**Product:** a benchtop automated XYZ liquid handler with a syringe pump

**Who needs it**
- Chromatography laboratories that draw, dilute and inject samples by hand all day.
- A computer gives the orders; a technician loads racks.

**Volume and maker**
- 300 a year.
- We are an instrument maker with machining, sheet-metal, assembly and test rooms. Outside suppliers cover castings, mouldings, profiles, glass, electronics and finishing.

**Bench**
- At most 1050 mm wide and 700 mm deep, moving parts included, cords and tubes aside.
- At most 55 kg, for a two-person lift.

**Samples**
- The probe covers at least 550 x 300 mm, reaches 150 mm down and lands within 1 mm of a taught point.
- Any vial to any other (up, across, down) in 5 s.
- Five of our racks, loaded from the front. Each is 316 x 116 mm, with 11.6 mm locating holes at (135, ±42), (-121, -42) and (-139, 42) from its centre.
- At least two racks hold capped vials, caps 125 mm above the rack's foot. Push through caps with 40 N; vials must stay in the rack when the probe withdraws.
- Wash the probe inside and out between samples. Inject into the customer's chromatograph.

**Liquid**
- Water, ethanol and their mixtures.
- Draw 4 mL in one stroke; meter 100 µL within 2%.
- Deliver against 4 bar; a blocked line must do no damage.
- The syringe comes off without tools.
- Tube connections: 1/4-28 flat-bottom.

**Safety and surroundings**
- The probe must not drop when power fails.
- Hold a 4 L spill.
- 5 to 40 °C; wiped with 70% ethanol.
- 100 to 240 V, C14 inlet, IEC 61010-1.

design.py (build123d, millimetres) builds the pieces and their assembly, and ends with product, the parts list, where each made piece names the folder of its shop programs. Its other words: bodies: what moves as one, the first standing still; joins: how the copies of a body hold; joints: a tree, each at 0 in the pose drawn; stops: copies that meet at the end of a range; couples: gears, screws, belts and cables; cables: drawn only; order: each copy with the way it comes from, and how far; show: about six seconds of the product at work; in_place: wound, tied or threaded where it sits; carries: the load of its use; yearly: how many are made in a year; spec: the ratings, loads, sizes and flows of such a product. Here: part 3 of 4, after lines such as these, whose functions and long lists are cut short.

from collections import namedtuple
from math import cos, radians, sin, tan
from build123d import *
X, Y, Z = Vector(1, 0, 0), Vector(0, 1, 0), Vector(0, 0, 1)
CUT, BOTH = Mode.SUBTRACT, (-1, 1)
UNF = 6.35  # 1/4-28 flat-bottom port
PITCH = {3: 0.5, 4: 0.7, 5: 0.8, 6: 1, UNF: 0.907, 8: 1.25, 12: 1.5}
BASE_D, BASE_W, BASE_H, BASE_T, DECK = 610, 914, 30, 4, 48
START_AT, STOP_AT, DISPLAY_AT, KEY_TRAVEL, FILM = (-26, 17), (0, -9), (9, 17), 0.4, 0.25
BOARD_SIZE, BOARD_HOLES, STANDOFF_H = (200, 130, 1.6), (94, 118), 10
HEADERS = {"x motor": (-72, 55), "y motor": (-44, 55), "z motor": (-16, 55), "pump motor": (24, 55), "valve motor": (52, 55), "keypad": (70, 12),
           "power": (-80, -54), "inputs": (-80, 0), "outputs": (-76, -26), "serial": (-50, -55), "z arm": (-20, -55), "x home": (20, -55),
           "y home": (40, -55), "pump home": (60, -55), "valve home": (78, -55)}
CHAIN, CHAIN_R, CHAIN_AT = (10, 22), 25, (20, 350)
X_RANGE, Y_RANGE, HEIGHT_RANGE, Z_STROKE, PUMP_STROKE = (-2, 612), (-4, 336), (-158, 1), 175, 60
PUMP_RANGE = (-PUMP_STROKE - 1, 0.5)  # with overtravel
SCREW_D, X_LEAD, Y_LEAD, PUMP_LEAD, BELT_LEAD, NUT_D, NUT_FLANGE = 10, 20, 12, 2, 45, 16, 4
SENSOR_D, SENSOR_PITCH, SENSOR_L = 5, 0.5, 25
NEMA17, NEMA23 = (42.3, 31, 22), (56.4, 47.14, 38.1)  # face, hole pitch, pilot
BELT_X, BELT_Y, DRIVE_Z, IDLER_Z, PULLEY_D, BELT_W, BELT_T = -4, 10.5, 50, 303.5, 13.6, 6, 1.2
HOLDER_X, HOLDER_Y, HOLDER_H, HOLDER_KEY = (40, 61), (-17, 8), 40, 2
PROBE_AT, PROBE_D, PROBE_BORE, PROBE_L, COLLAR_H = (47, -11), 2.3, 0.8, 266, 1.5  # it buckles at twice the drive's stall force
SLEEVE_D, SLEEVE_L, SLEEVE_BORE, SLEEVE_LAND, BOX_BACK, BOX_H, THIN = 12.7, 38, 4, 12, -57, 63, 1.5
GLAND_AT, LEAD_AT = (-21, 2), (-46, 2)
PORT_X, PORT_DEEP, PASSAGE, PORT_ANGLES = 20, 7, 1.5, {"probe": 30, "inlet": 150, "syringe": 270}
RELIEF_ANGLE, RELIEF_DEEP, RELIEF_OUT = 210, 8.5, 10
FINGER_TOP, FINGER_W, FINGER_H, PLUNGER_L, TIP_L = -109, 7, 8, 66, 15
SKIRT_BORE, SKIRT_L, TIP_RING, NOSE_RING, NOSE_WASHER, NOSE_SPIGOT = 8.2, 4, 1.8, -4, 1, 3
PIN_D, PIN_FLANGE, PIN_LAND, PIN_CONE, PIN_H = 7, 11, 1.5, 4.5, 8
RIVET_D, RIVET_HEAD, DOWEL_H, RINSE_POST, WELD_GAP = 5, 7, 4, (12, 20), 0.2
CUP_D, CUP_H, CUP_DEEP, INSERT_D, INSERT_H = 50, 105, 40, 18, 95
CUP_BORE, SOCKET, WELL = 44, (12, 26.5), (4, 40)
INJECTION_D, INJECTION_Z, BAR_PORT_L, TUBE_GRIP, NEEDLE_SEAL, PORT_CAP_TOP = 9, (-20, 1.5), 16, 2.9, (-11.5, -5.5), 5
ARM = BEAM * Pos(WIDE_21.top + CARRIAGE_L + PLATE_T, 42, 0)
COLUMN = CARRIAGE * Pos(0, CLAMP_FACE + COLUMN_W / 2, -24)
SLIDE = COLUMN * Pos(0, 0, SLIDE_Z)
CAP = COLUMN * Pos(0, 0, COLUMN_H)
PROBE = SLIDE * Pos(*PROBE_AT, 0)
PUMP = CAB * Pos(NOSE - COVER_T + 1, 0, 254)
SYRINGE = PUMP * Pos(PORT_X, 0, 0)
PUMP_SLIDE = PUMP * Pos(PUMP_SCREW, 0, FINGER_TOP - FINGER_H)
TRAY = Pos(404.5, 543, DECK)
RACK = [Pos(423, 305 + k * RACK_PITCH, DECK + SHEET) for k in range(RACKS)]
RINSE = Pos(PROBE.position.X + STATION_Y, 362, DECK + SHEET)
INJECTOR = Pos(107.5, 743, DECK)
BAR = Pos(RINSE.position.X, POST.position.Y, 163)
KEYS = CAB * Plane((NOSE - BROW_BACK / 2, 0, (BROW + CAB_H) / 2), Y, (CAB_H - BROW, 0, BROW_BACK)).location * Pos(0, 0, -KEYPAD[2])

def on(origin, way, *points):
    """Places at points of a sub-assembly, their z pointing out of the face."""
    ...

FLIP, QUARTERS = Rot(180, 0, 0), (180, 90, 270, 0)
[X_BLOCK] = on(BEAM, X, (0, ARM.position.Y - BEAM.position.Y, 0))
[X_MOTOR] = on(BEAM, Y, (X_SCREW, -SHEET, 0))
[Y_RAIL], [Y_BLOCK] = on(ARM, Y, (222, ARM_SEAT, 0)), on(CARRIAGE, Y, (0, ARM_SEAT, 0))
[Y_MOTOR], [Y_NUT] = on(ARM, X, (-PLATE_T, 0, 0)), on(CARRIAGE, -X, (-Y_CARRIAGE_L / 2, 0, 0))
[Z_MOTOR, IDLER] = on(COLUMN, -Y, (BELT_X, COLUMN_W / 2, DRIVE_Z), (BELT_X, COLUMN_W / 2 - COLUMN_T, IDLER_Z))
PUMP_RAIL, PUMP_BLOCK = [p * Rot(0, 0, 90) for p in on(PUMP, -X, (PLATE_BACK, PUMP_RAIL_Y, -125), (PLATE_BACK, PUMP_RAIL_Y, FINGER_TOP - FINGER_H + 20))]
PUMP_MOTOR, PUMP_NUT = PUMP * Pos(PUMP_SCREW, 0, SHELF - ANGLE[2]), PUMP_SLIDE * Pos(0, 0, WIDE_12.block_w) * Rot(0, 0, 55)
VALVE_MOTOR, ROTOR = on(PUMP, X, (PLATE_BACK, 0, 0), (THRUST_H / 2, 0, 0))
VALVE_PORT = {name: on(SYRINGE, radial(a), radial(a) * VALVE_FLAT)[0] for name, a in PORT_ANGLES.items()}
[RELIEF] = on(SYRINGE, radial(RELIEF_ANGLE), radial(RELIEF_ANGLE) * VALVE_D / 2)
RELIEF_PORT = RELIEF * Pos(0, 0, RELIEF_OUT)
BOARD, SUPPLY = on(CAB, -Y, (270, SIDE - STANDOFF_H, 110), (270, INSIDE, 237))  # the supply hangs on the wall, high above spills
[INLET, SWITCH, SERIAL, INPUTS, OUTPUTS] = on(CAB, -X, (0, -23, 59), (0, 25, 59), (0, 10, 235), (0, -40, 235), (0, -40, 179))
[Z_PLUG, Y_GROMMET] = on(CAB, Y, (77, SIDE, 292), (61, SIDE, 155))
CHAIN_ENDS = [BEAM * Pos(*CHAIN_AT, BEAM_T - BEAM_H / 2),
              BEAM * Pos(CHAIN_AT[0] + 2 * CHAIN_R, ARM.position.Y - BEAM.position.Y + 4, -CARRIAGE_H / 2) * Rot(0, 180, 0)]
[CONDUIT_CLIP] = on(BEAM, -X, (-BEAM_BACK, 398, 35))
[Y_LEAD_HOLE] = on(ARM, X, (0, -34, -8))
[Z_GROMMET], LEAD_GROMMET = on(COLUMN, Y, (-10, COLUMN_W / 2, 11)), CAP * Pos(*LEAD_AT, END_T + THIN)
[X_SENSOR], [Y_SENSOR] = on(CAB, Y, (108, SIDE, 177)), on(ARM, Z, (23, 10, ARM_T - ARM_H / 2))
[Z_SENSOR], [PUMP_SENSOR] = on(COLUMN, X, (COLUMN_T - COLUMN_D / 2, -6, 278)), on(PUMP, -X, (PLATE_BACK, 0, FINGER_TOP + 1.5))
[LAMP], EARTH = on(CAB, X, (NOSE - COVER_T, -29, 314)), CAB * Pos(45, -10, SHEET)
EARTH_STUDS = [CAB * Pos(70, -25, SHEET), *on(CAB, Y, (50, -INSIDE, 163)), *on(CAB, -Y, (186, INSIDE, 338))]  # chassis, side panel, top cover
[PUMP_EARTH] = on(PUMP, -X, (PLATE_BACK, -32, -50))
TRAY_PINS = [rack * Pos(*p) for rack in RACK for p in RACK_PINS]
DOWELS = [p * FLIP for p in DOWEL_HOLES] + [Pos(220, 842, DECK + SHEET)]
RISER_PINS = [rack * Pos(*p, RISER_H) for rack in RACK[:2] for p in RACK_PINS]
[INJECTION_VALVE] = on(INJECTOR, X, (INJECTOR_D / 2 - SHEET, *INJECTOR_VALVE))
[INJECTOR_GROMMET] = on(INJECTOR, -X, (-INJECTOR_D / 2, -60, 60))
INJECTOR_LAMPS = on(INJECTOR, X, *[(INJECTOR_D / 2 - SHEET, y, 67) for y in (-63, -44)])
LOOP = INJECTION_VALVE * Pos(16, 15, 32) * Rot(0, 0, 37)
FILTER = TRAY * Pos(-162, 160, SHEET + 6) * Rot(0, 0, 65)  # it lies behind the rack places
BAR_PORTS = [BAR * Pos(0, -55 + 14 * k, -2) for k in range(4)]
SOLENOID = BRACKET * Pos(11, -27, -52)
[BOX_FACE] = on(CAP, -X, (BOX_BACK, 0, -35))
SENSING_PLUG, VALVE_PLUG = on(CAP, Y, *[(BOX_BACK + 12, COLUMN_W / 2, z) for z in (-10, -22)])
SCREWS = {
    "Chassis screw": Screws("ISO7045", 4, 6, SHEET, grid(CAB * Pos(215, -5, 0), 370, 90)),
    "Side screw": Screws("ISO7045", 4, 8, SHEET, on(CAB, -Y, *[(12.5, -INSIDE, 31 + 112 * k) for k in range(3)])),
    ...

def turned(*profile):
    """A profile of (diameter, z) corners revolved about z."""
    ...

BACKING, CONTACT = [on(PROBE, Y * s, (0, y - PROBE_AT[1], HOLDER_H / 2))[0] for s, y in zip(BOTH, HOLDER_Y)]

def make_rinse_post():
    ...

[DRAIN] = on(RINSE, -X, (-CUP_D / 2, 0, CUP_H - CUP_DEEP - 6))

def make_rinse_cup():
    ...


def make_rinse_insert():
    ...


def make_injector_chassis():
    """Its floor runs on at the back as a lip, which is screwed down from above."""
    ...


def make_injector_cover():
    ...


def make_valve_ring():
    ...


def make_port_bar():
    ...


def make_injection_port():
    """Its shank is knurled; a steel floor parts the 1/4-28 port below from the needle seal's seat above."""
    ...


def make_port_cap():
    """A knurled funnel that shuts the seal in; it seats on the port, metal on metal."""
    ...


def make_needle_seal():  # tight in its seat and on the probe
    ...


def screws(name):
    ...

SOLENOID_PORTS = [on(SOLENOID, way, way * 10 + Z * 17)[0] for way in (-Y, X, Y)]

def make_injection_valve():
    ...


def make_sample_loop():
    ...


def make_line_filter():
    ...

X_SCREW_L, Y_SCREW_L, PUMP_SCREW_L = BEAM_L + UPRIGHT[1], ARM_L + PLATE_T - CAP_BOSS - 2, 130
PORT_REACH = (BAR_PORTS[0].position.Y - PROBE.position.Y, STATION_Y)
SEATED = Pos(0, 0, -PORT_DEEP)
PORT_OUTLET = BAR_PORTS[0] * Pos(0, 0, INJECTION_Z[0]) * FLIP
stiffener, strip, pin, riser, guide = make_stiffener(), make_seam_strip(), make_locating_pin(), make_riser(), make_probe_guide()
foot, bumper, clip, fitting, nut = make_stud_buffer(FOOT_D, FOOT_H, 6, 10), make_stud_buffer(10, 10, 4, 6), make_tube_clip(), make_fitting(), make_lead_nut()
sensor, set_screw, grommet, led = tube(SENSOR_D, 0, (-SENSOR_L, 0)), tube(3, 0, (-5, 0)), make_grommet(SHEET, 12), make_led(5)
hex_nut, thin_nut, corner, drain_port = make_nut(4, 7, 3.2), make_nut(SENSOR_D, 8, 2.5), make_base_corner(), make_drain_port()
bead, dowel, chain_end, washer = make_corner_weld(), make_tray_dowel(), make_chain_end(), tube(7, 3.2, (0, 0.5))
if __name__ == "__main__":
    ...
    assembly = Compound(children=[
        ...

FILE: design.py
        *[p * pin for p in RISER_PINS + TRAY_PINS],  # Locating pin
        *[p * dowel for p in DOWELS],  # Tray dowel
        RINSE * make_rinse_post(),  # Rinse post-1
        RINSE * make_rinse_cup(),  # Rinse cup-1
        RINSE * Pos(0, 0, CUP_H - CUP_DEEP) * make_rinse_insert(),  # Rinse insert-1
        DRAIN * turned((3, -8), (6, -8), (6, 0), (9, 0), (9, 3), (5, 3), (5, 7), (6, 7), (4.5, 12), (3, 12)),  # Drain barb-1
        INJECTOR * make_injector_chassis(),  # Injector chassis-1
        INJECTOR * make_injector_cover(),  # Injector cover-1
        INJECTION_VALVE * make_injection_valve(),  # Injection valve-1
        INJECTION_VALVE * make_valve_ring(),  # Valve ring-1
        LOOP * make_sample_loop(),  # Sample loop-1
        *[p * Pos(0, 0, -1) * led for p in INJECTOR_LAMPS],  # Injector lamp
        BAR * make_port_bar(),  # Port bar-1
        FILTER * make_line_filter(),  # Line filter-1
        BAR_PORTS[0] * make_injection_port(),  # Injection port-1
        BAR_PORTS[0] * make_needle_seal(),  # Needle seal-1
        BAR_PORTS[0] * make_port_cap(),  # Port cap-1
        PORT_OUTLET * SEATED * fitting,  # Port fitting-1
        *[p * drain_port for p in BAR_PORTS[1:]],  # Drain port
        *screws("Chassis screw"),  # Chassis screw
        *screws("Side screw"),  # Side screw
        *screws("Cover screw"),  # Cover screw
        *screws("Front cover screw"),  # Front cover screw
        *screws("Lip screw"),  # Lip screw
        *screws("Stud screw"),  # Stud screw
        *screws("Bond screw"),  # Bond screw
        *screws("Earth screw"),  # Earth screw
        *screws("Board screw"),  # Board screw
        *screws("Upright screw"),  # Upright screw
        *screws("Beam screw"),  # Beam screw
        *screws("Beam end screw"),  # Beam end screw
        *screws("X rail screw"),  # X rail screw
        *screws("X block screw"),  # X block screw
        *screws("X motor screw"),  # X motor screw
        *screws("X nut screw"),  # X nut screw
        *screws("End bearing screw"),  # End bearing screw
        *screws("Chain screw"),  # Chain screw
        *screws("Conduit screw"),  # Conduit screw
        *screws("Arm plate screw"),  # Arm plate screw
        *screws("Arm screw"),  # Arm screw
        *screws("Arm cap screw"),  # Arm cap screw
        *screws("Y rail screw"),  # Y rail screw
        *screws("Y block screw"),  # Y block screw
        *screws("Y motor screw"),  # Y motor screw
        *screws("Y nut screw"),  # Y nut screw
        *screws("Z clamp screw"),  # Z clamp screw
        *screws("Jaw screw"),  # Jaw screw
        *screws("Stop screw"),  # Stop screw
        *screws("Z motor screw"),  # Z motor screw
        *screws("Idler screw"),  # Idler screw
        *screws("Belt screw"),  # Belt screw
        *screws("Holder screw"),  # Holder screw
        *screws("Column cap screw"),  # Column cap screw
        *screws("Z foot screw"),  # Z foot screw
        *screws("Spring clip screw"),  # Spring clip screw
        *screws("Bracket screw"),  # Bracket screw
        *screws("Solenoid screw"),  # Solenoid screw
        *screws("Pump screw"),  # Pump screw
        *screws("Pump rail screw"),  # Pump rail screw
        *screws("Pump block screw"),  # Pump block screw
        *screws("Pump nut screw"),  # Pump nut screw
        *screws("Pump motor screw"),  # Pump motor screw
        *screws("Angle screw"),  # Angle screw
        *screws("Valve motor screw"),  # Valve motor screw
        *screws("Valve screw"),  # Valve screw
        *screws("Pump sensor screw"),  # Pump sensor screw
        *screws("Injector screw"),  # Injector screw
        *screws("Injector cover screw"),  # Injector cover screw
        *screws("Injection valve screw"),  # Injection valve screw
        *screws("Port bar screw"),  # Port bar screw
    ])


def made(material, finish, *names, **more):
    return {n: {"folder": n.lower().replace(" ", "_"), "material": material, "finish": finish, **more} for n in names}


def bought(what, finish, grams, *threads, **more):
    return {"bought": what, "finish": finish, "grams": grams, **({"threads": list(threads)} if threads else {}), **more}


def male(d, z, pitch=None, place=Pos()):
    return {"male": True, "d": d, "pitch": pitch or PITCH[d], "from": at(place, 0, 0, z[0]), "to": at(place, 0, 0, z[1])}


def female(d, z, pitch=None, place=Pos()):
    return {**male(d, z, pitch, place), "male": False}


def taking(name, origin):
    """The threads of a bought unit that take these screws."""
    s = SCREWS[name]
    return [female(s.d, (0, s.grip - s.length - 0.6), place=origin.inverse() * p) for p in s.places]


def at(place, x=0, y=0, z=0):
    return [round(v, 3) for v in (place * Pos(x, y, z)).position]


def way(place):
    return [round(v, 5) for v in place.z_axis.direction]


def copies(*names):
    """Every copy of a screw, the first copy of another piece, or the copy that is named."""
    return [c for n in names for c in ([n] if n[-1].isdigit() or n[0] == "@" else [f"{n}-{k + 1}" for k in range(len(SCREWS[n].places) if n in SCREWS else 1)])]


def run(name, first, last):
    return [f"{name}-{k}" for k in range(first, last + 1)]


def put(source, travel, *names):
    return {"put": copies(*names), "from": list(source), "travel": travel}


def drive(*names):
    """Steps that drive screws home, one for each side that they come from."""
    steps = []
    for name in names:
        s = SCREWS[name]
        for side in sorted({tuple(way(p)) for p in s.places}):
            steps.append(put(side, s.length + 2, *[c for c, p in zip(copies(name), s.places) if tuple(way(p)) == side]))
    return steps


def group(name, first, *steps):
    return {"group": name, "steps": [{"put": copies(first)}, *steps]}


def joint(name, kind, parent, place, **more):
    return {"name": name, "type": kind, "on": parent, "moves": name, "at": at(place), "axis": way(place), **more}


def pose(seconds, x=0, y=0, down=0, drawn=0, valve=0):
    turns = {"x motor": -x / X_LEAD, "y motor": -y / Y_LEAD, "z motor": -down / BELT_LEAD, "pump motor": drawn / PUMP_LEAD}
    return {"move": {"valve": valve, **{motor: 360 * n for motor, n in turns.items()}}, "seconds": seconds}


def cable(d, finish, *through):
    return {"d": d, "finish": finish, "through": [[body, list(point), list(heading)] for body, point, heading in through]}


WHITE, GREY, SATIN, STEEL = "#e6e5e0 paint", "#dcdbd8 paint", "aluminium", "stainless steel"
X_DRIVE = "stepper motor NEMA 23, 24 V 1.5 A 1 Nm, with lead screw 10 x 20 (8 starts)"
Y_DRIVE = "stepper motor NEMA 17, 24 V 1.5 A 0.45 Nm, with lead screw 10 x 12 (4 starts)"
Z_DRIVE = "stepper motor NEMA 23, 24 V 1.5 A 0.55 Nm, detent torque 25 N mm, tapped at the rear, with spring-applied 24 V brake 200 N mm on the same lead"
PUMP_DRIVE = "stepper motor NEMA 17, 24 V 1.2 A 0.45 Nm, with lead screw Tr10 x 2"
VALVE_DRIVE = "geared stepper motor 42 mm, 24 V 0.4 A 0.6 Nm, with index sensor"
FITTING = "flangeless fitting 1/4-28 with ETFE ferrule"
PIECES = {
    **made("steel DC01", WHITE, "Chassis", "Rear panel", "Side panel", "Seam strip", "Injector chassis", "Valve bracket"),
    **made("aluminium 5052-H32", WHITE, "Base", "Top cover", "Injector cover"),
    **made("aluminium 6061-T6", WHITE, "Stiffener", "Base corner"),
    **made("cast polyurethane", GREY, "Front cover"),
    **made("PC", "#e4e4e4 plastic", "Keypad"),
    **made("PET", "clear", "Overlay"),
    **made("aluminium 6063-T6", SATIN, "X beam", "Y arm", "Z column", "Motor angle"),
    **made("aluminium 6061-T6", SATIN, "Upright", "X carriage", "Arm plate", "Y carriage", "Z clamp", "Column cap", "Z foot", "Z slide", "Belt clamp",
           "Clamp jaw", "Holder mount", "Shield stud", "Slotted stud", "Rinse cup", "Port bar"),
    **made("aluminium 6061-T6", GREY, "Pump plate", "Arm cap"),
    **made("aluminium 6061-T6", "black anodised", "Pump slide", "Plunger"),
    **made("aluminium 5052-H32", SATIN, "Tray", "Riser", "Sensor box", "Valve ring"),
    **made("stainless steel 303", STEEL, "Idler axle", "Thumbscrew", "Syringe collar"),
    **made("stainless steel 304", STEEL, "Locating pin", "Tray dowel", "Rinse post", set=True),
    **made("stainless steel 316", STEEL, "Probe", "Probe collar", "Injection port", "Port cap"),
    **made("PEEK", "#b59c78 plastic", "Valve body", "Syringe nose"),
    **made("UHMW-PE", "white plastic", "Valve rotor"),
    **made("PTFE", "white plastic", "Plunger tip", "Probe guide", "Needle seal"),
    **made("PTFE", "#c8504a plastic", "Drain port"),
    **made("PVDF", "white plastic", "Rinse insert"),
    **made("acetal (POM)", "white plastic", "Probe holder", "Probe sleeve"),
    **made("borosilicate glass 3.3", "clear", "Syringe barrel"),
    **made("FR4", "green plastic", "Controller board"),
    **{name: {"bought": f"{s.standard} {'' if s.standard == 'TAPPING' else 'M'}{s.d}x{s.length}", "finish": STEEL} for name, s in SCREWS.items()},
    **dict.fromkeys(("Supply nut", "Earth nut"), {"bought": "ISO4032 M4", "finish": STEEL}),
    "Lock nut": {"bought": "ISO4035 M5x0.5", "finish": STEEL}, "Clinch nut": {"bought": "CLINCH M4"}, **dict.fromkeys(("Earth stud", "Supply stud"), {"bought": "STUD M4x10"}),
    "Nose O-ring": {"bought": "ORING 7.8x1.5", "material": "rubber FFKM"}, "Tip O-ring": {"bought": "ORING 5.7x1.5", "material": "rubber FKM"},
    "Nose washer": bought("PTFE sealing washer 5.2 x 2.9 x 1", "white plastic", 0.03, material="PTFE"),
    **dict.fromkeys(("Thrust bearing", "Thrust race"), bought("stainless thrust ball bearing F8-16M, 8 x 16 x 5", STEEL, 2)),
    "Relief valve": bought("cartridge relief valve 1/4-28 with FFKM seat and 1/4-28 flat-bottom outlet, opens at 6 bar", STEEL, 8, male(UNF, (2 - RELIEF_DEEP, 0.5)),
                           female(UNF, (RELIEF_OUT, RELIEF_OUT + 1.8 - PORT_DEEP)), material="stainless steel 316"),
    "Corner weld": bought("aluminium TIG filler rod ER5356", SATIN, 0.3, material="aluminium 5052-H32"),
    "Disc springs": bought("stack of 6 stainless disc springs 16 x 8.2 x 0.4, free length 5.4, 140 N", STEEL, 3),
    "Retaining ring": bought("stainless push-on retaining ring 7 x 12", STEEL, 0.2),  # its teeth bite into the probe guide or drain port; drawn flat
    "Sensing contact": bought("spring contact pin M3, 3 N, with boot", "black plastic", 1, male(3, (0, -7))),
    "Tie mount": bought("adhesive cable tie mount 19 x 19, with tie", "#d8d3bd plastic", 1),
    "Chain end": bought("end bracket of cable chain 7 x 16, R 25, 390 long", "black plastic", 25),
    "Conduit clip": bought("P-clip 14", STEEL, 4),
    "End bearing": bought("self-aligning two-bolt flange bearing, polymer, bore 6", "black plastic", 4),
    "End bush": bought("wrapped PTFE-lined bronze bush 6 x 8 x 8", "bronze", 1.5),
    "Pump sensor": bought("inductive proximity sensor 8 x 8 x 40, NPN, range 1.5 mm on aluminium, 24 V 0.2 W", STEEL, 10),
    "Sensing plug": bought("snap-in coaxial socket with plug", STEEL, 4),
    "Diverter plug": bought("snap-in socket with plug, 2 poles", "black plastic", 4),
    "Holder washer": {"bought": "ISO7089 M3", "finish": STEEL},
    "Earth lug": bought("toothed locking ring terminal M4, tinned bronze", "tin", 0.4),
    "Set screw": {"bought": "ISO4026 M3x5"}, "Idler clip": {"bought": "DIN6799 3.2"}, "Standoff": {"bought": f"STANDOFF M3x{STANDOFF_H}"},
    "Mains switch": {"bought": "SWITCH rocker"}, "Power lamp": {"bought": "LED 3", "finish": "green plastic"},
    "Injector lamp": bought("5 mm LED with built-in resistor, 24 V 0.2 W", "orange plastic", 0.3),
    "Foot": bought("rubber foot 38 x 20 with M6 stud", "grey rubber", 35, male(6, (0, -10))),
    "Bumper": bought("buffer 10 x 10 with M4 stud", "black plastic", 2, male(4, (0, -6))),
    "Black clip": bought("adhesive tube clip 52 x 53", "black plastic", 12),
    "Beige clip": bought("adhesive tube clip 52 x 53, beige", "#d8d3bd plastic", 12),
    "Deck clip": bought("adhesive tube clip 78 x 53", "#b9b8ae plastic", 16),
    "Display": bought("LED display, 8 characters, serial, 5 V 0.5 W", "black plastic", 6),
    **dict.fromkeys(("Start switch", "Start key"), bought("membrane key switch 18 x 10, 3 N", "#c4c5c8 plastic", 0.3)),
    **dict.fromkeys(("Stop switch", "Stop key"), bought("membrane key switch 64 x 23, 3 N", "#cfcfd2 plastic", 1)),
    "Mains inlet": bought("snap-in mains inlet C14 with fuse T2.5 A, 250 V", "black plastic", 20),
    "Mains plug": bought("mains cord with C13 plug, 250 V 10 A, 30 N", "black plastic", 30),
    "Serial socket": bought("snap-in RS-232 socket, 9 poles", STEEL, 8),
    "Input terminals": bought("feed-through terminal block with plug, 8 poles", "#3c9a5a plastic", 14),
    "Output terminals": bought("feed-through terminal block with plug, 10 poles", "#8fb9a5 plastic", 18),
    "Power supply": bought("enclosed power supply 100-240 V to 24 V 150 W, with mounting feet", SATIN, 650),
    "Z plug": bought("snap-in circular connector with plug, 12 poles", "#b4b8c4 plastic", 15),
    "Grommet": bought("snap bushing 12 for 2 mm wall", "black plastic", 0.4),
    "Lead grommet": bought("snap bushing 8 for 1.5 mm wall", "black plastic", 0.4),
    "Column grommet": bought("snap bushing 8 for 4 mm wall", "black plastic", 0.5),
    "Strain relief": bought("spiral cable gland M12", "#dedee4 plastic", 6, male(12, (0, -7))),
    "Spring clip": bought("tool clip 25", STEEL, 4),
    "Level sensor": bought("capacitive level sensing module 5 V 0.1 W", "black plastic", 12, female(3, (-THIN, -8))),
    "Home sensor": bought("inductive proximity sensor M5 x 0.5, NPN, range 3 mm on aluminium, 24 V 0.2 W", STEEL, 4, male(SENSOR_D, (0, -SENSOR_L), SENSOR_PITCH)),
    "X rail": bought("stainless wide ball guide rail 21 x 690", "blackened steel", 2000),
    "X block": bought("stainless wide ball guide block 21, flanged", STEEL, 250, *taking("X block screw", X_BLOCK)),
    "Y rail": bought("stainless wide ball guide rail 12 x 410", "blackened steel", 610),
    "Y block": bought("stainless wide ball guide block 12, preloaded", STEEL, 100, *taking("Y block screw", Y_BLOCK)),
    "Pump rail": bought("stainless wide ball guide rail 12 x 130", STEEL, 190),
    "Pump block": bought("stainless wide ball guide block 12", STEEL, 100, *taking("Pump block screw", PUMP_BLOCK)),
    "X motor": bought(X_DRIVE, "black paint", 700), "X lead screw": bought(X_DRIVE, STEEL, 400, male(SCREW_D, (2.1, X_SCREW_L), X_LEAD / 8)),
    "Y motor": bought(Y_DRIVE, "black paint", 280, *taking("Y motor screw", Y_MOTOR)), "Y lead screw": bought(Y_DRIVE, STEEL, 260, male(SCREW_D, (2.1, Y_SCREW_L), Y_LEAD / 4)),
    "Pump motor": bought(PUMP_DRIVE, "black paint", 280, *taking("Pump motor screw", PUMP_MOTOR)),
    "Pump lead screw": bought(PUMP_DRIVE, STEEL, 80, male(SCREW_D, (2.1, PUMP_SCREW_L), PUMP_LEAD)),
    "X nut": bought("anti-backlash flange nut 10 x 20 (8 starts)", "black plastic", 8, female(SCREW_D, (NUT_FLANGE, -20), X_LEAD / 8)),
    "Y nut": bought("anti-backlash flange nut 10 x 12 (4 starts)", "black plastic", 8, female(SCREW_D, (NUT_FLANGE, -20), Y_LEAD / 4)),
    "Pump nut": bought("anti-backlash flange nut Tr10 x 2", "black plastic", 8, female(SCREW_D, (NUT_FLANGE, -20), PUMP_LEAD)),
    "Z motor": bought(Z_DRIVE, "black paint", 650, *taking("Bracket screw", Z_MOTOR)), "Z motor shaft": bought(Z_DRIVE, STEEL, 10),
    "Valve motor": bought(VALVE_DRIVE, "zinc steel", 220), "Valve motor shaft": bought(VALVE_DRIVE, STEEL, 15),
    "Drive pulley": bought("timing pulley HTD 3M, 15 teeth, bore 6.35", SATIN, 6, female(3, (3.2, 9), place=on(Pos(), X, (0, 0, 8.5))[0])),
    "Idler pulley": bought("idler pulley HTD 3M, 15 teeth, on ball bearings, bore 5", SATIN, 5),
    "Belt": bought("timing belt HTD 3M x 6, 552 long", "black rubber", 5),
    "Bush": bought("wrapped PTFE-lined bronze bush 8 x 10 x 8", "bronze", 2),
    "Guide rod": bought("hardened and ground stainless shaft 8 f8 x 330", STEEL, 130),
    **dict.fromkeys(("Probe fitting", "Transfer fitting", "Diverter fitting", "Vent fitting"), bought(FITTING + ", black", "black plastic", 1, male(UNF, (2, 14)), material="PEEK")),
    "Inlet fitting": bought(FITTING + ", white", "white plastic", 1, male(UNF, (2, 14)), material="PEEK"),
    "Outlet fitting": bought(FITTING + ", natural", "#e3d5ae plastic", 1, male(UNF, (2, 14)), material="PEEK"),
    "Port fitting": bought(FITTING + ", stainless", STEEL, 6, male(UNF, (2, 14))),
    "Solenoid valve": bought("3-way PTFE solenoid valve 24 V 3 W, 7 bar", STEEL, 90, *taking("Solenoid screw", SOLENOID),
                             *[female(UNF, (0, 0.5 - PORT_DEEP), place=SOLENOID.inverse() * p) for p in SOLENOID_PORTS]),
    "Injection valve": bought("six-port injection valve with actuator 24 V 20 W", STEEL, 800, *taking("Injection valve screw", INJECTION_VALVE)),
    "Sample loop": bought("sample loop 500 uL, 316 tube 1.6", STEEL, 14),
    "Line filter": bought("in-line filter, stainless, for 1.6 tube", STEEL, 28),
    "Drain barb": bought("hose barb M6 for 5 mm hose", "white plastic", 1, male(6, (0, -8)), material="PVDF"),
}

for name, threads in {
    "Injection port": [female(6, (INJECTION_Z[1], NEEDLE_SEAL[1] + 0.5))], "Port cap": [male(6, (0, -3.4))],
    "Probe holder": [female(8, (0, 15.3), place=Pos(*PROBE_AT))], "Probe sleeve": [male(8, (2, 14))],
    "Rinse cup": [female(SOCKET[0], (0, -SOCKET[1] - 2.5), place=Pos(0, 0, CUP_H - CUP_DEEP))], "Rinse insert": [male(SOCKET[0], (-2.5, -SOCKET[1]))],
    "Valve body": [female(UNF, (0, 1.8 - PORT_DEEP), place=PUMP.inverse() * p) for p in VALVE_PORT.values()], "Syringe nose": [male(UNF, (4.5, 9.2))],
    "Plunger": [female(4, (0, 8)), male(3, (1.2, 7.4), place=Pos(0, 0, PLUNGER_L + SKIRT_L))], "Plunger tip": [female(3, (SKIRT_L, 12.2))], "Thumbscrew": [male(4, (1.5, 13))],
}.items():
    PIECES[name]["threads"] = threads


def lead(header, place, depth, *between, d=3):
    """A multi-core lead from a header of the board to the back of a unit."""
    return cable(d, "black rubber", ("frame", at(BOARD, *HEADERS[header], 4), -Y), *between, ("frame", at(place, 0, 0, -depth), way(place)))


def pair(d, finish, *through):
    """Both cores of a two-pole lead."""
    across = [X if abs(Vector(*heading).Y) > 0.9 else Y for _, _, heading in through]
    return [cable(d, finish, *[(body, Vector(*point) + side * 1.25 * s, heading) for (body, point, heading), side in zip(through, across)]) for s in BOTH]


def mouth(body, place, inward=False):
    """Where a tube leaves its fitting."""
    return body, at(place * SEATED, 0, 0, 24), way(place * FLIP if inward else place)


FEP, CORD = "#eef0f6 plastic", "#4d535c rubber"
WRAP = ("column", (44, 226, 415), Z)
CONDUIT = [("column", (52, 236, 490), (0, 1, 0.5)), ("frame", (42, 440, 508), Y), ("frame", (28, 548, 450), (0, 0.2, -1)), ("frame", at(CONDUIT_CLIP, 0, 8, 8), -Z)]
TO_CABINET = [WRAP, *CONDUIT[:3], ("frame", (66, 400, 329), -Y), ("frame", at(Z_PLUG, 0, 0, 30), -Y)]
THIN_LEAD = [("column", at(LEAD_GROMMET, 0, 0, 3), Z), ("column", (134, 256, 562), (-0.5, -0.1, -1)), ("column", (72, 240, 425), (-0.6, 0, -1)), *TO_CABINET]
FROM_CABINET = [(body, point, -Vector(*heading)) for body, point, heading in reversed(TO_CABINET[:-1])]
# The chain lies on its side on the beam's floor, between its walls and under the carriage
CHAIN_RUN = [("frame", at(CHAIN_ENDS[0], 0, 0, 11), Y), ("frame", at(CHAIN_ENDS[0], CHAIN_R, CHAIN_R + 3, 11), X), ("frame", at(CHAIN_ENDS[0], 2 * CHAIN_R, 0, 11), -Y),
             ("x", at(CHAIN_ENDS[1], 0, 0, 11), -Y)]
TO_CARRIAGE = [("frame", at(Y_GROMMET), Y), *CHAIN_RUN, ("x", at(CHAIN_ENDS[1], 0, -16, 11), -Y)]
MAINS_RISE = [("frame", (135, 62 + 4 * k, 200), (0.3, 0, 1)) for k in range(3)]
CABLES = [
    # Mains: cord, live through the switch, neutral, earth; then 24 V
    cable(7, "black rubber", ("cord", at(INLET, 0, 0, 32), -X), ("frame", (-70, 58, 50), (-0.2, 0, -1)), ("frame", (-85, 20, 3.5), -Y)),
    cable(2.5, "brown plastic", ("frame", at(INLET, 7, 0, -28), X), ("frame", at(SWITCH, -3.5, 0, -17), -X)),
    cable(2.5, "brown plastic", ("frame", at(SWITCH, 3.5, 0, -17), X), MAINS_RISE[0], ("frame", at(SUPPLY, -100, 35, 20), X)),
    cable(2.5, "blue plastic", ("frame", at(INLET, -7, 0, -28), X), MAINS_RISE[1], ("frame", at(SUPPLY, -100, 25, 20), X)),
    cable(2.5, "green plastic", ("frame", at(INLET, 0, 6, -28), X), ("frame", at(EARTH_STUDS[0], 0, -4.5, 0.8), -Z)),
    cable(2.5, "green plastic", ("frame", at(EARTH, 4.5, 0, 0.8), (1, 0, 1)), MAINS_RISE[2], ("frame", at(SUPPLY, -100, 15, 20), X)),
    *[cable(2.5, "green plastic", ("frame", at(EARTH, 0, -4.5, 0.8), Z), ("frame", (110, 35, 130), Z), ("frame", (190, 35, 230), Z), ("frame", at(p, 4.5, 0, 0.8), way(p * FLIP)))
      for p in [*EARTH_STUDS[1:], PUMP_EARTH]],
    *[cable(2.5, finish, ("frame", at(SUPPLY, -100, 5 * s - 30, 20), -X), ("frame", (160, 115 + 5 * s, 170), -Z),
            ("frame", at(BOARD * Pos(2 * s, 0), *HEADERS["power"], 4), Y)) for s, finish in zip(BOTH, ("red plastic", "black plastic"))],
    # Motors, sensors, keypad and rear connectors
    lead("x motor", X_MOTOR, 56, ("frame", (130, 70, 256), -X)),
    lead("pump motor", on(PUMP_MOTOR, X, (0, 0, -30))[0], NEMA17[0] / 2),
    lead("valve motor", VALVE_MOTOR, 45), lead("valve home", VALVE_MOTOR * Pos(0, -10), 45),
    lead("x home", X_SENSOR, 16), lead("pump home", PUMP_SENSOR * Pos(0, 0, 4) * Rot(-90, 0, 0), 40, ("frame", (460, 83, 255), X)),
    lead("z motor", Z_PLUG, 8), lead("z arm", Z_PLUG, 8), lead("serial", SERIAL, 12), lead("inputs", INPUTS, 12), lead("outputs", OUTPUTS, 12),
    *[core for k, (place, depth) in enumerate([(KEYS * Pos(*DISPLAY_AT), 6), (KEYS * Pos(*START_AT), 0), (KEYS * Pos(*STOP_AT), 0), (LAMP, 5)])
      for core in pair(1.2, "grey plastic", ("frame", at(BOARD * Pos(6.25 + 5 * k, 0), *HEADERS["keypad"], 4), -Y),
                       ("frame", (440, 105 - 12 * k, 375 - 8 * k), (1, 0, 0.6)), ("frame", at(place, 0, 0, -depth), way(place)))],
    cable(CHAIN[0], "black plastic", *CHAIN_RUN),
    cable(4.5, "black rubber", ("frame", at(BOARD, *HEADERS["y motor"], 4), -Y), *TO_CARRIAGE, ("x", at(ARM, -34, -18, -40), Z), ("x", at(Y_MOTOR, 0, -NEMA17[0] / 2, -30), Z)),
    cable(2.5, "black rubber", ("frame", at(BOARD, *HEADERS["y home"], 4), -Y), *TO_CARRIAGE, ("x", at(ARM, -33, -33, -38), Z), ("x", at(Y_LEAD_HOLE, 0, 0, -20), X),
          ("x", at(Y_LEAD_HOLE, 0, 0, 10), X), ("x", at(ARM, 22, -32, -40), (0, 0.5, -1)), ("x", at(Y_SENSOR, 0, 0, -22), Z)),
    cable(3, "black rubber", ("frame", at(OUTPUTS, 0, 25, 12), -Z), ("frame", (-40, 200, 2), Y), ("frame", (-40, 560, 30), (0, 1, 0.6)), ("frame", at(INJECTOR_GROMMET), X),
          ("frame", at(INJECTION_VALVE, 0, 0, -90), X)),
    *[core for p in INJECTOR_LAMPS for core in pair(1.2, "grey plastic", ("frame", at(INJECTION_VALVE, -28, 0, -60), -Y), ("frame", at(p, 0, 0, -5), X))],
    # Z arm
    cable(7, CORD, ("column", at(CAP, *GLAND_AT), Z), ("column", at(CAP, *GLAND_AT, 50), Z), ("column", (145, 258, 620), -X), ("column", (96, 250, 572), (-0.5, -0.1, -1)),
          ("column", (68, 238, 425), -Z), *TO_CABINET),
    cable(14, "#a9adb8 plastic", *CONDUIT),
    cable(11, "black plastic", WRAP, CONDUIT[0]),
    cable(3, "black rubber", ("column", at(CAP, *GLAND_AT), -Z), ("column", at(COLUMN, -26, 16, 280), -Z), ("column", at(COLUMN, -26, 14, 30), -Z),
          ("column", at(Z_GROMMET), Y), ("column", at(COLUMN, -10, 45, DRIVE_Z - NEMA23[0] / 2), Z)),  # four cores for the motor, two for its brake
    cable(3, "black rubber", ("column", at(BOX_FACE, 0, -20, -7), Z), *THIN_LEAD),  # six cores: level, Z home and diverter
    cable(1.5, "black rubber", ("column", at(Z_SENSOR, 0, 0, -11), -X), ("column", at(BOX_FACE, 0, -8, -15), Z), *THIN_LEAD),  # these cores go on inside that lead
    *[cable(2.5, "black rubber", ("column", at(p, 0, 0, -4), -Y), ("column", at(BOX_FACE, 18, y, -9), -Y)) for p, y in ((SENSING_PLUG, -19), (VALVE_PLUG, -13))],
    cable(2, "black rubber", ("z", at(CONTACT, 0, 0, 10), Y), ("z", (225, 304, 510), -X), ("column", (175, 320, 450), -X), ("column", at(SENSING_PLUG, 0, 0, 17), -Y)),
    *pair(1.2, "#4f9a78 plastic", ("column", at(SOLENOID, 0, 0, 68), Z), ("column", (240, 335, 345), Z), ("column", (190, 318, 450), Z), ("column", at(VALVE_PLUG, 0, 0, 30), -Y)),
    # Liquid: from the reservoir, relief vent back to it, pump to diverter along the cable's loop, diverter to probe and to waste, injector, drains
    cable(3, FEP, mouth("inlet nut", VALVE_PORT["inlet"]), ("frame", (545, 20, 310), (-0.3, -1, -1)), ("frame", (491, 5, 213), -Z), ("frame", (491, -12, 60), (0, -0.3, -1))),
    cable(3, FEP, mouth("frame", RELIEF_PORT), ("frame", (556, 18, 240), (0, -0.3, -1)), ("frame", (560, -20, 60), (0, -0.2, -1))),
    cable(3, FEP, mouth("frame", VALVE_PORT["probe"]), ("frame", (535, 165, 410), (-1, 0.2, 1)), ("frame", (330, 185, 462), -X), ("frame", (150, 205, 415), (-1, 0.3, -0.6)),
          ("frame", (80, 240, 345), (-0.3, 1, -0.3)), *FROM_CABINET, ("column", (170, 312, 385), (1, 0.2, -0.5)), ("column", (296, 307, 290), -Z), mouth("column", SOLENOID_PORTS[1], True)),
    cable(3, FEP, mouth("z", PROBE * Pos(0, 0, HOLDER_H)), ("column", (233, 231, 533), (-1, -0.8, 0)), ("column", (190, 225, 522), (-1, 0, -0.5)), ("column", (95, 226, 430), (-0.5, 0.2, -1)),
          ("column", (170, 350, 350), (1, 0.5, -1)), ("column", (248, 372, 275), -Z), mouth("column", SOLENOID_PORTS[2], True)),
    cable(1.6, FEP, mouth("column", SOLENOID_PORTS[0]), ("column", (268, 268, 252), X), ("column", (278, 302, 330), Z), ("column", (140, 300, 398), (-1, -0.5, 0)),
          WRAP, *CONDUIT, ("frame", (15, 556, 62), (-1, 0, -1)), ("frame", (-30, 556, 20), (-0.5, 0, -1))),
    cable(1.6, STEEL, mouth("frame", PORT_OUTLET), ("frame", at(INJECTION_VALVE, 3, 8, 24), -X)),
    cable(1.6, FEP, ("frame", at(INJECTION_VALVE, 10, -2, 24), X), ("frame", (220, 870, 80), (0, 1, -0.2)), ("frame", (185, 990, 2), (0, 1, -0.5))),
    cable(1.6, STEEL, ("frame", at(INJECTION_VALVE, 7, 2, 24), X), ("frame", (252, 765, 56), (0.2, -1, -0.2)), ("tray", at(FILTER, 24), way(FILTER * Rot(0, -90, 0)))),
    cable(1.6, STEEL, ("frame", at(INJECTION_VALVE, 6, -6, 24), X), ("frame", (236, 780, 56), (0, -1, -0.3)), ("frame", (228, 730, 52), -Y)),
    cable(1.6, STEEL, ("tray", at(FILTER, -24), way(FILTER * Rot(0, -90, 0))), ("tray", (245, 635, 52), -Y)),
    *[cable(3, FEP, ("frame", at(p, 0, 0, -8), -Z), ("frame", at(p, 0, 0, -BAR_PORT_L - 4), -Z), ("frame", (225, 870, 85), (0, 1, -0.4)), ("frame", (200 + 15 * k, 990, 2), (0, 1, -0.5))) for k, p in enumerate(BAR_PORTS[1:])],
    cable(7, FEP, ("rinse cup", at(DRAIN, 0, 0, 10), -X), ("frame", (100, 362, 53), -X), ("frame", (-30, 362, 20), (-0.5, 0, -1))),
]
IN_TRAY = [*run("Tray dowel", 1, 3), *run("Locating pin", 9, 8 + len(TRAY_PINS)), "Rinse post-1"]

product = {
    "name": "XYZ liquid handler with syringe pump",
    "yearly": 300,
    "pieces": PIECES,
    "bodies": {
        "frame": ["Base-1"],
        "x motor": copies("X lead screw"),
        "x": copies("X block", "X carriage", "X nut", "Bumper-1", "Bumper-2", "Arm plate", "Y arm", "Arm cap", "Y rail", "Y motor", "End bush", "Home sensor-2", "Lock nut-2", "Chain end-2",
                    *run("Chain screw", 3, 4), "X block screw", "X nut screw", "Arm plate screw", "Arm screw", "Arm cap screw", "Y rail screw", "Y motor screw"),
        "y motor": copies("Y lead screw"),
        "y": copies("Y block", "Y carriage", "Y nut", "Z clamp", "Clamp jaw", "Y block screw", "Y nut screw", "Z clamp screw"),
        "clamp": copies("Jaw screw"),  # the jaw opens a few tenths with it
        "column": copies("Z column", "Column cap", "Z foot", "Guide rod-1", "Guide rod-2", "Z motor", "Idler axle", "Idler clip", "Belt", "Probe guide", "Retaining ring", "Sensor box",
                         "Level sensor", "Spring clip", "Strain relief", "Lead grommet", "Column grommet", "Home sensor-3", "Lock nut-3", "Valve bracket", "Solenoid valve",
                         "Diverter fitting-1", "Diverter fitting-2", "Outlet fitting", "Z motor screw", "Idler screw", "Column cap screw", "Z foot screw",
                         "Spring clip screw", "Bracket screw", "Solenoid screw", "Stop screw", "Sensing plug", "Diverter plug"),
        "z motor": copies("Z motor shaft", "Drive pulley", "Set screw-1"),
        "idler": copies("Idler pulley"),
        "z": copies("Z slide", *run("Bush", 1, 4), "Belt clamp", "Belt screw", "Holder mount", "Probe holder", "Holder screw", "Set screw-2",
                    "Probe sleeve", "Probe", "Probe collar", "Probe fitting", "Sensing contact", *run("Holder washer", 1, 2)),
        "pump motor": copies("Pump lead screw"),
        "pump": copies("Pump block", "Pump slide", "Pump nut", "Pump block screw", "Pump nut screw", "Plunger", "Plunger tip", "Tip O-ring"),
        "thumbscrew": copies("Thumbscrew"),
        "syringe": copies("Syringe nose", "Syringe collar", "Syringe barrel", "Nose O-ring", "Nose washer"),  # the freed plunger comes off with it
        "valve": copies("Valve motor shaft", "Valve rotor", "Thrust race"),
        "inlet nut": copies("Inlet fitting"),
        "start": copies("Start key"), "stop": copies("Stop key"), "cord": copies("Mains plug"),
        "tray": copies("Tray", *run("Corner weld", 1, 4), *IN_TRAY, "Line filter"),
        "rinse cup": copies("Rinse cup", "Rinse insert", "Drain barb"),
        "left riser": ["Riser-1", *run("Locating pin", 1, 4)],
        "right riser": ["Riser-2", *run("Locating pin", 5, 8)],
    },
    "joins": [[*copies(a, b), how] for how, pairs in {
        "weld": [*[(c, "Base") for c in run("Stiffener", 1, 2) + run("Base corner", 1, 4)], ("Rear panel", "Chassis"), ("Seam strip-1", "Side panel"),
                 ("Seam strip-2", "Chassis"), *[(c, "Tray") for c in run("Corner weld", 1, 4)], ("Probe collar", "Probe")],  # strips and rear panel by spot and plug welds, the collar by laser
        "stake": [*[(c, "Tray") for c in IN_TRAY], *zip(run("Locating pin", 1, 8), ["Riser-1"] * 4 + ["Riser-2"] * 4)],
        "glue": [("Keypad", "Front cover"), ("Display", "Keypad"), ("Start switch", "Front cover"), ("Stop switch", "Front cover"), ("Power lamp", "Front cover"),
                 ("Black clip-1", "Side panel"), ("Black clip-2", "Front cover"), ("Beige clip", "Top cover"), ("Deck clip", "Base"),
                 ("Tie mount", "Base"), ("Overlay", "Keypad"),
                 ("Syringe collar", "Syringe barrel"), ("Syringe collar", "Syringe nose"), ("Injector lamp-1", "Injector chassis"), ("Injector lamp-2", "Injector chassis")],
        "press": [*[(c, "Chassis") for c in run("Standoff", 1, 6) + run("Supply stud", 1, 2)], ("End bush", "Arm cap"), *[(c, "Z slide") for c in run("Bush", 1, 4)],
                  ("Nose washer", "Syringe nose"), ("Needle seal", "Injection port"),
                  ("Probe guide", "Z foot"), ("Injection port", "Port bar"), *[(c, "Port bar") for c in run("Drain port", 1, 3)],
                  *zip(run("Retaining ring", 1, 4), ["Probe guide"] + run("Drain port", 1, 3)), *zip(run("Earth stud", 1, 3), ("Chassis", "Side panel", "Top cover")),
                  *zip(run("Clinch nut", 1, 17), ["Rear panel"] * 3 + ["Seam strip-1"] * 3 + ["Seam strip-2"] * 3 + ["Chassis"] * 4 + ["Injector chassis"] * 4)],
        "snap": [*[(n, "Rear panel") for n in ("Mains inlet", "Mains switch", "Serial socket", "Input terminals", "Output terminals")], ("Z plug", "Chassis"),
                 ("Grommet-1", "Chassis"), ("Grommet-2", "Injector cover"), *[(n, "Sensor box") for n in ("Lead grommet", "Sensing plug", "Diverter plug")], ("Column grommet", "Z column")],
        "rests": [("Line filter", "Tray")],
        "crimp": [("Sample loop", "Injection valve")],  # by the valve's own nuts and swaged ferrules
    }.items() for a, b in pairs],
    "joints": [
        joint("x motor", "hinge", "frame", X_MOTOR, range=[-360 * v / X_LEAD for v in reversed(X_RANGE)]),
        joint("x", "slide", "frame", X_BLOCK * Rot(0, 90, 0), range=X_RANGE),
        joint("y motor", "hinge", "x", Y_MOTOR, range=[-360 * v / Y_LEAD for v in reversed(Y_RANGE)]),
        joint("y", "slide", "x", Y_BLOCK * Rot(0, 90, 0), range=Y_RANGE),
        joint("clamp", "screw", "y", SCREWS["Jaw screw"].places[0], pitch=PITCH[4], range=[0, 180]),
        # Its lowest settings are for the rack places that have no riser
        joint("column", "slide", "y", COLUMN, range=HEIGHT_RANGE, after={"clamp": 180, "x motor": -360 * 280 / X_LEAD}, holds_by=copies("Clamp jaw", "Z column")),
        # Current holds the slide, and the motor's spring-applied brake when it is off
        joint("z motor", "hinge", "column", Z_MOTOR, range=[-360 * Z_STROKE / BELT_LEAD, 0], holds_by=copies("Z motor", "Z motor shaft")),
        joint("idler", "hinge", "column", IDLER),
        joint("z", "slide", "column", SLIDE, range=[-Z_STROKE, 0]),
        joint("pump motor", "hinge", "frame", PUMP_MOTOR, range=[-360 * v / PUMP_LEAD for v in reversed(PUMP_RANGE)]),
        joint("pump", "slide", "frame", PUMP_SLIDE, range=PUMP_RANGE),
        joint("thumbscrew", "screw", "pump", SYRINGE * Pos(0, 0, FINGER_TOP) * FLIP, pitch=PITCH[4], range=[0, 2880], comes_out=True),
        joint("syringe", "screw", "frame", VALVE_PORT["syringe"], pitch=PITCH[UNF], range=[0, 2160], comes_out=True,
              after={"thumbscrew": 2880, "pump motor": 360 * PUMP_STROKE / PUMP_LEAD}),
        joint("valve", "hinge", "frame", VALVE_MOTOR),
        joint("inlet nut", "screw", "frame", VALVE_PORT["inlet"], pitch=PITCH[UNF], range=[0, 2160], comes_out=True),
        joint("start", "slide", "frame", KEYS * Pos(*START_AT), range=[-KEY_TRAVEL, 0]),
        joint("stop", "slide", "frame", KEYS * Pos(*STOP_AT), range=[-KEY_TRAVEL, 0]),
        joint("cord", "slide", "frame", INLET, range=[0, 20], loose=True),
        joint("tray", "slide", "frame", TRAY, range=[0, PIN_LAND], lifts_off=True),  # its dowels guide it so far; once off them it is drawn out to the front
        joint("rinse cup", "slide", "tray", RINSE, range=[0, 30], lifts_off=True, comes_out=True),
        joint("left riser", "slide", "tray", RACK[0], range=[0, 30], lifts_off=True, comes_out=True),
        joint("right riser", "slide", "tray", RACK[1], range=[0, 30], lifts_off=True, comes_out=True),
    ],
    "stops": [{"joint": name, "at": value, "between": copies(a, b)} for name, value, a, b in [
        ("x", X_RANGE[0], "Bumper-1", "Chassis"), ("x", X_RANGE[1], "Bumper-2", "Upright"), *[("y", v, "Z clamp", "Y arm") for v in Y_RANGE],
        ("column", HEIGHT_RANGE[0], "Stop screw", "Z clamp"), ("column", HEIGHT_RANGE[1], "Z foot", "Z clamp"),
        *[("z", v, "Holder mount", "Z column") for v in (-Z_STROKE, 0)], *[("pump", v, "Pump slide", "Pump plate") for v in PUMP_RANGE]]],
    "couples": [
        {"follows": "x", "drive": "x motor", "ratio": -X_LEAD / 360, "starts": 8, "between": copies("X nut", "X lead screw")},
        {"follows": "y", "drive": "y motor", "ratio": -Y_LEAD / 360, "starts": 4, "between": copies("Y nut", "Y lead screw")},
        {"follows": "pump", "drive": "pump motor", "ratio": -PUMP_LEAD / 360, "between": copies("Pump nut", "Pump lead screw")},
        {"follows": "idler", "drive": "z motor", "between": copies("Idler pulley", "Drive pulley"), "belt": "Belt-1"},
        {"follows": "z", "drive": "z motor", "ratio": BELT_LEAD / 360, "between": copies("Belt clamp", "Drive pulley"), "belt": "Belt-1"},
    ],
    "cables": CABLES,  # tubes stand here too, and a multi-core lead is one cable
    "order": [  # with the base on trestles; lead screws and threaded pieces are turned in, not pushed
        {"put": ["Base-1"]}, put(-Z, 40, "Stiffener-1", "Stiffener-2", *run("Base corner", 1, 4)), put(-Z, 15, *run("Foot", 1, 6)),
        group("rear", "Rear panel", put(Y, 5, *run("Clinch nut", 1, 3))), group("strip", "Seam strip-2", put(-Y, 5, *run("Clinch nut", 7, 9))),
        group("chassis", "Chassis", put(-X, 30, "@rear"), put(-Y, 10, "@strip"), put(Y, 15, *run("Standoff", 1, 6), *run("Supply stud", 1, 2)),
              put(Y, 5, *run("Clinch nut", 10, 13)), put(-Z, 12, "Earth stud-1"),
              put(-X, 35, "Mains inlet", "Mains switch", "Serial socket", "Input terminals", "Output terminals"), put(Y, 30, "Z plug", "Grommet-1", "Home sensor-1"),
              put(-Y, 25, "Lock nut-1")),
        put(Z, 30, "@chassis"), *drive("Chassis screw"),
        group("beam", "X beam", put(X, 110, "X rail"), *drive("X rail screw"), put(Z, 10, "Chain end-1"), put(Z, 8, *run("Chain screw", 1, 2)),
              put(-X, 10, "Conduit clip"), *drive("Conduit screw")),
        put(Y, 30, "@beam"), *drive("Beam screw"),
        group("y carriage", "Y carriage", put(-Y, 10, "Y block"), *drive("Y block screw"), put(-X, 25, "Y nut"), *drive("Y nut screw")),
        group("x carriage", "X carriage", put(-X, 10, "X block"), *drive("X block screw"), put(Y, 25, "X nut", "Bumper-2"), put(-Y, 10, "Bumper-1"), *drive("X nut screw"),
              put(-Z, 10, "Chain end-2"), put(-Z, 8, *run("Chain screw", 3, 4))),
        group("y drive", "Arm plate", put(-X, 480, "Y motor", "Y lead screw"), *drive("Y motor screw")),
        group("arm cap", "Arm cap", put(-X, 12, "End bush")),
        group("arm", "Y arm", put(X, 460, "Y rail"), *drive("Y rail screw"), put(-X, 100, "@y carriage"), put(-X, 480, "@y drive"), *drive("Arm screw"),
              put(X, 20, "@arm cap"), *drive("Arm cap screw"), put(-Z, 15, "Home sensor-2"), put(-Z, 27, "Lock nut-2")),
        put(Y, 700, "@x carriage"), put(Y, 80, "Upright"), *drive("Beam end screw", "Upright screw"),
        put(-Y, 890, "X motor", "X lead screw"), *drive("X motor screw"), put(Y, 15, "End bearing"), *drive("End bearing screw"),
        put(X, 70, "@arm"), *drive("Arm plate screw"),
        put(-Y, 140, "Power supply"), put(-Y, 10, *run("Supply nut", 1, 2)), put(-Y, 140, "Controller board"), put(Z, 10, "Earth lug-1", "Earth lug-2"), put(Z, 10, "Earth nut-1"),
        *drive("Board screw", "Earth screw"),
        group("pump drive", "Motor angle", put(-Z, 140, "Pump motor", "Pump lead screw"), *drive("Pump motor screw")),
        group("pump", "Pump plate", put(-X, 10, "Pump rail"), *drive("Pump rail screw"), put(-X, 10, "Pump sensor", "Earth lug-5"), *drive("Pump sensor screw", "Bond screw"),
              put(Z, 200, "Pump block"), put(-X, 70, "Pump slide"), *drive("Pump block screw"),
              put(Z, 30, "Pump nut"), *drive("Pump nut screw"), put(-Z, 180, "@pump drive"), *drive("Angle screw"),
              put(-X, 30, "Valve motor", "Valve motor shaft"), *drive("Valve motor screw")),
        group("keypad", "Keypad", put(way(KEYS * FLIP), 10, "Display")),
        group("front", "Front cover", put(way(KEYS), 15, "@keypad"), put(way(KEYS), 10, "Start switch", "Start key"), put(way(KEYS), 10, "Stop switch", "Stop key"),
              put(way(KEYS), 10, "Overlay"), put(-X, 120, "Power lamp"), put(-X, 160, "@pump"), *drive("Pump screw")),
        put(X, 200, "@front"), {"put": copies("Front cover screw"), "path": [[0, 0, 30], [-65, 0, 0], [0, -150, 0]]}, *drive("Lip screw"),
        group("side strip", "Seam strip-1", put(Y, 5, *run("Clinch nut", 4, 6))),
        group("side", "Side panel", put(Y, 10, "@side strip"), put(-Y, 12, "Earth stud-2"), put(Y, 10, "Earth lug-3"), put(Y, 10, "Earth nut-2")),
        put(-Y, 30, "@side"), *drive("Side screw"),
        group("top", "Top cover", put(Y, 12, "Earth stud-3", "Shield stud", "Slotted stud"), *drive("Stud screw"), put(-Y, 10, "Earth lug-4"), put(-Y, 10, "Earth nut-3")),
        put(Z, 100, "@top"), *drive("Cover screw"),
        put(-Y, 20, "Black clip-1", "Black clip-2"), put(Y, 20, "Beige clip"), put(Z, 20, "Deck clip", "Tie mount"),
        group("port bar", "Port bar", put(Z, 25, "Injection port", *run("Drain port", 1, 3)), put(Z, 15, "Needle seal"), put(Z, 10, "Port cap"),
              put(-Z, 15, *run("Retaining ring", 2, 4)), put(-Z, 12, "Port fitting")),
        put(X, 160, "@port bar"), *drive("Port bar screw"),
        group("injector", "Injector chassis", put(Y, 5, *run("Clinch nut", 14, 15)), put(-Y, 5, *run("Clinch nut", 16, 17)),
              put(-X, 30, "Injection valve"), put(X, 30, "Valve ring"), *drive("Injection valve screw"), put(-X, 15, "Injector lamp-1", "Injector lamp-2"),
              put(X, 15, "Sample loop"), put(Z, 110, "Injector cover"), *drive("Injector cover screw"), put(-X, 15, "Grommet-2")),
        {"put": ["@injector"], "path": [[0, -100, 0], [-260, 0, 0]]}, *drive("Injector screw"),
        group("slide", "Z slide", put(Z, 12, "Bush-1", "Bush-2"), put(-Z, 12, "Bush-3", "Bush-4"), {"put": ["Belt-1"], "in_place": "threaded"},
              {"put": ["Belt clamp-1"], "path": [[-3, 0, 0], [0, 25, 0]]}, *drive("Belt screw")),
        group("idler", "Idler axle", put(-Y, 15, "Idler pulley"), put(X, 10, "Idler clip")),
        {"group": "z drive", "steps": [{"put": copies("Z motor", "Z motor shaft")}, put(-Y, 20, "Drive pulley"), put(X, 10, "Set screw-1")]},
        group("sensor box", "Sensor box", put(X, 90, "Level sensor"), put(-X, 10, "Spring clip"), *drive("Spring clip screw"), put(Z, 10, "Lead grommet"),
              put(Y, 10, "Sensing plug", "Diverter plug")),
        group("diverter", "Valve bracket", put(X, 10, "Solenoid valve"), *drive("Solenoid screw"),
              put(-Y, 12, "Diverter fitting-1"), put(X, 12, "Diverter fitting-2"), put(Y, 12, "Outlet fitting")),
        # The slack belt is lifted over each pulley's flange through the column's open ends
        group("z arm", "Z column", put(Z, 110, "@slide"), put(Z, 40, "@idler"), *drive("Idler screw"), put(Y, 30, "@z drive"), *drive("Z motor screw"),
              put(-Z, 10, "Z foot"), *drive("Z foot screw"), put(Z, 340, "Guide rod-1", "Guide rod-2"),
              put(-X, 25, "Home sensor-3"), put(-X, 15, "Lock nut-3"), put(Y, 12, "Column grommet"), put(Z, 10, "Column cap", "Probe guide"), put(Z, 70, "@sensor box"), *drive("Column cap screw"),
              put(Z, 12, "Strain relief"), put(-Z, 5, "Retaining ring"), put(X, 15, "Holder mount"), put(X, 10, "Probe holder"), put(X, 5, *run("Holder washer", 1, 2)),
              *drive("Holder screw", "Stop screw"), put(-Z, 18, "Probe sleeve"), put(Y, 70, "@diverter"), *drive("Bracket screw")),
        put(Y, 20, "Z clamp"), *drive("Z clamp screw"), {"put": ["@z arm"], "path": [[5, 0, 0], [0, 30, 0], [0, 0, 150]]}, put(X, 15, "Clamp jaw"), *drive("Jaw screw"),
        group("probe", "Probe", put(Z, 5, "Probe collar")), put(Z, 280, "@probe"), put(Z, 12, "Probe fitting"), put(-Y, 10, "Set screw-2"), put(Y, 22, "Sensing contact"),
        group("plunger", "Plunger", put(Z, 15, "Tip O-ring"), put(Z, 15, "Plunger tip")), group("nose", "Syringe nose", put(-Z, 8, "Nose O-ring"), put(Z, 3, "Nose washer")),
        group("syringe", "Syringe barrel", put(Z, 20, "@nose"), put(Z, 20, "Syringe collar"), put(-Z, 85, "@plunger")),
        group("valve", "Valve body", put(way(RELIEF), 12, "Relief valve"), put(-Z, 12, "@syringe")),
        put(X, 20, "Disc springs"), put(X, 20, "Thrust bearing", "Thrust race"), put(X, 10, "Valve rotor"), put(X, 30, "@valve"), *drive("Valve screw"),
        put(-Z, 18, "Thumbscrew"), put(way(VALVE_PORT["inlet"]), 12, "Inlet fitting"), put(way(VALVE_PORT["probe"]), 12, "Transfer fitting"),
        put(way(RELIEF_PORT), 12, "Vent fitting"),
        group("tray", "Tray", *[put(Vector(u, v).normalized(), 10, c) for c, (u, v) in zip(run("Corner weld", 1, 4), [(u, v) for u in BOTH for v in BOTH])],
              put(-Z, 10, *IN_TRAY[:2]), put(Z, 10, *IN_TRAY[2:])),
        {"put": ["@tray"], "path": [[0, 0, DOWEL_H + 1], [420, 0, 0]]},
        group("rinse", "Rinse cup", put(Z, 70, "Rinse insert"), put(-X, 10, "Drain barb")), put(Z, 30, "@rinse"),
        group("left riser", "Riser-1", put(Z, 10, *run("Locating pin", 1, 4))), put(Z, 30, "@left riser"),
        group("right riser", "Riser-2", put(Z, 10, *run("Locating pin", 5, 8))), put(Z, 30, "@right riser"),
        put(Z, 30, "Line filter"), put(-X, 25, "Mains plug"),
    ],
    "show": [
        pose(0.3, valve=-120), pose(0.6, valve=-120, drawn=25),  # solvent from the reservoir
        pose(0.9, 300, 220, drawn=25), pose(0.6, 300, 220, 150, 25), pose(0.6, 300, 220, 150, 55), pose(0.5, 300, 220, drawn=55),  # sample from the bed
        pose(0.9, *PORT_REACH, drawn=55), pose(0.4, *PORT_REACH, 78, 55), pose(0.8, *PORT_REACH, 78), pose(0.3, *PORT_REACH), pose(0.9),  # into the injection port
    ],
    "carries": [{"on": ["Riser-1"], "newtons": 20}, {"on": ["Tray-1"], "newtons": 60}],
    "spec": {
        "size": [None, BASE_W, 610], "grams": 47400, "volts": 230, "watts": 150, "range_c": [5, 40], "bar": 5,
        "mates": [["Valve body-1", "1/4-28 port"], ["Probe holder-1", "1/4-28 port"], ["Injection port-1", "1/4-28 port"], ["Syringe nose-1", "1/4-28 fitting"]],
        "wetted": copies("Probe", "Probe collar", "Valve body", "Valve rotor", "Syringe nose", "Syringe barrel", "Plunger tip", "Nose O-ring", "Nose washer",
                         "Rinse insert", "Rinse cup", "Drain barb", "Injection port", "Port cap", "Needle seal", "Drain port", "Relief valve"),
        "meets": ["water", "ethanol"],
        # Torques at the drivers' settings: X 1.2 A, Y 1.5 A, Z 1.4 A, pump 0.7 A; behind a blocked probe the relief valve opens at 6 bar
        "work": [{"drive": "x motor", "by": "motor", "out": "x", "travel": X_RANGE[1] - X_RANGE[0], "newtons": 49, "rated": 560},
                 {"drive": "y motor", "by": "motor", "out": "y", "travel": Y_RANGE[1] - Y_RANGE[0], "newtons": 69, "rated": 320},
                 {"drive": "z motor", "by": "motor", "out": "z", "travel": Z_STROKE, "newtons": 48, "rated": 480},
                 {"drive": "pump motor", "by": "motor", "out": "pump", "travel": PUMP_RANGE[1] - PUMP_RANGE[0], "newtons": 80, "rated": 185}],
        "loads": [{"on": "Probe-1", "newtons": 48, "way": [0, 0, 1], "at": at(PROBE * SEATED, 0, 0, HOLDER_H - PROBE_L)}, {"in": "Syringe barrel-1", "bar": 6}],
        "flows": [{"of": "water", "bar": 5, "in": at(VALVE_PORT[a], 0, 0, -5), "out": at(VALVE_PORT[b], 0, 0, -5), "open": {"valve": wide}, "shut": {"valve": shut}, "bore": PASSAGE}
                  for a, b, wide, shut in (("syringe", "probe", 0, 240), ("inlet", "syringe", 240, 0))],
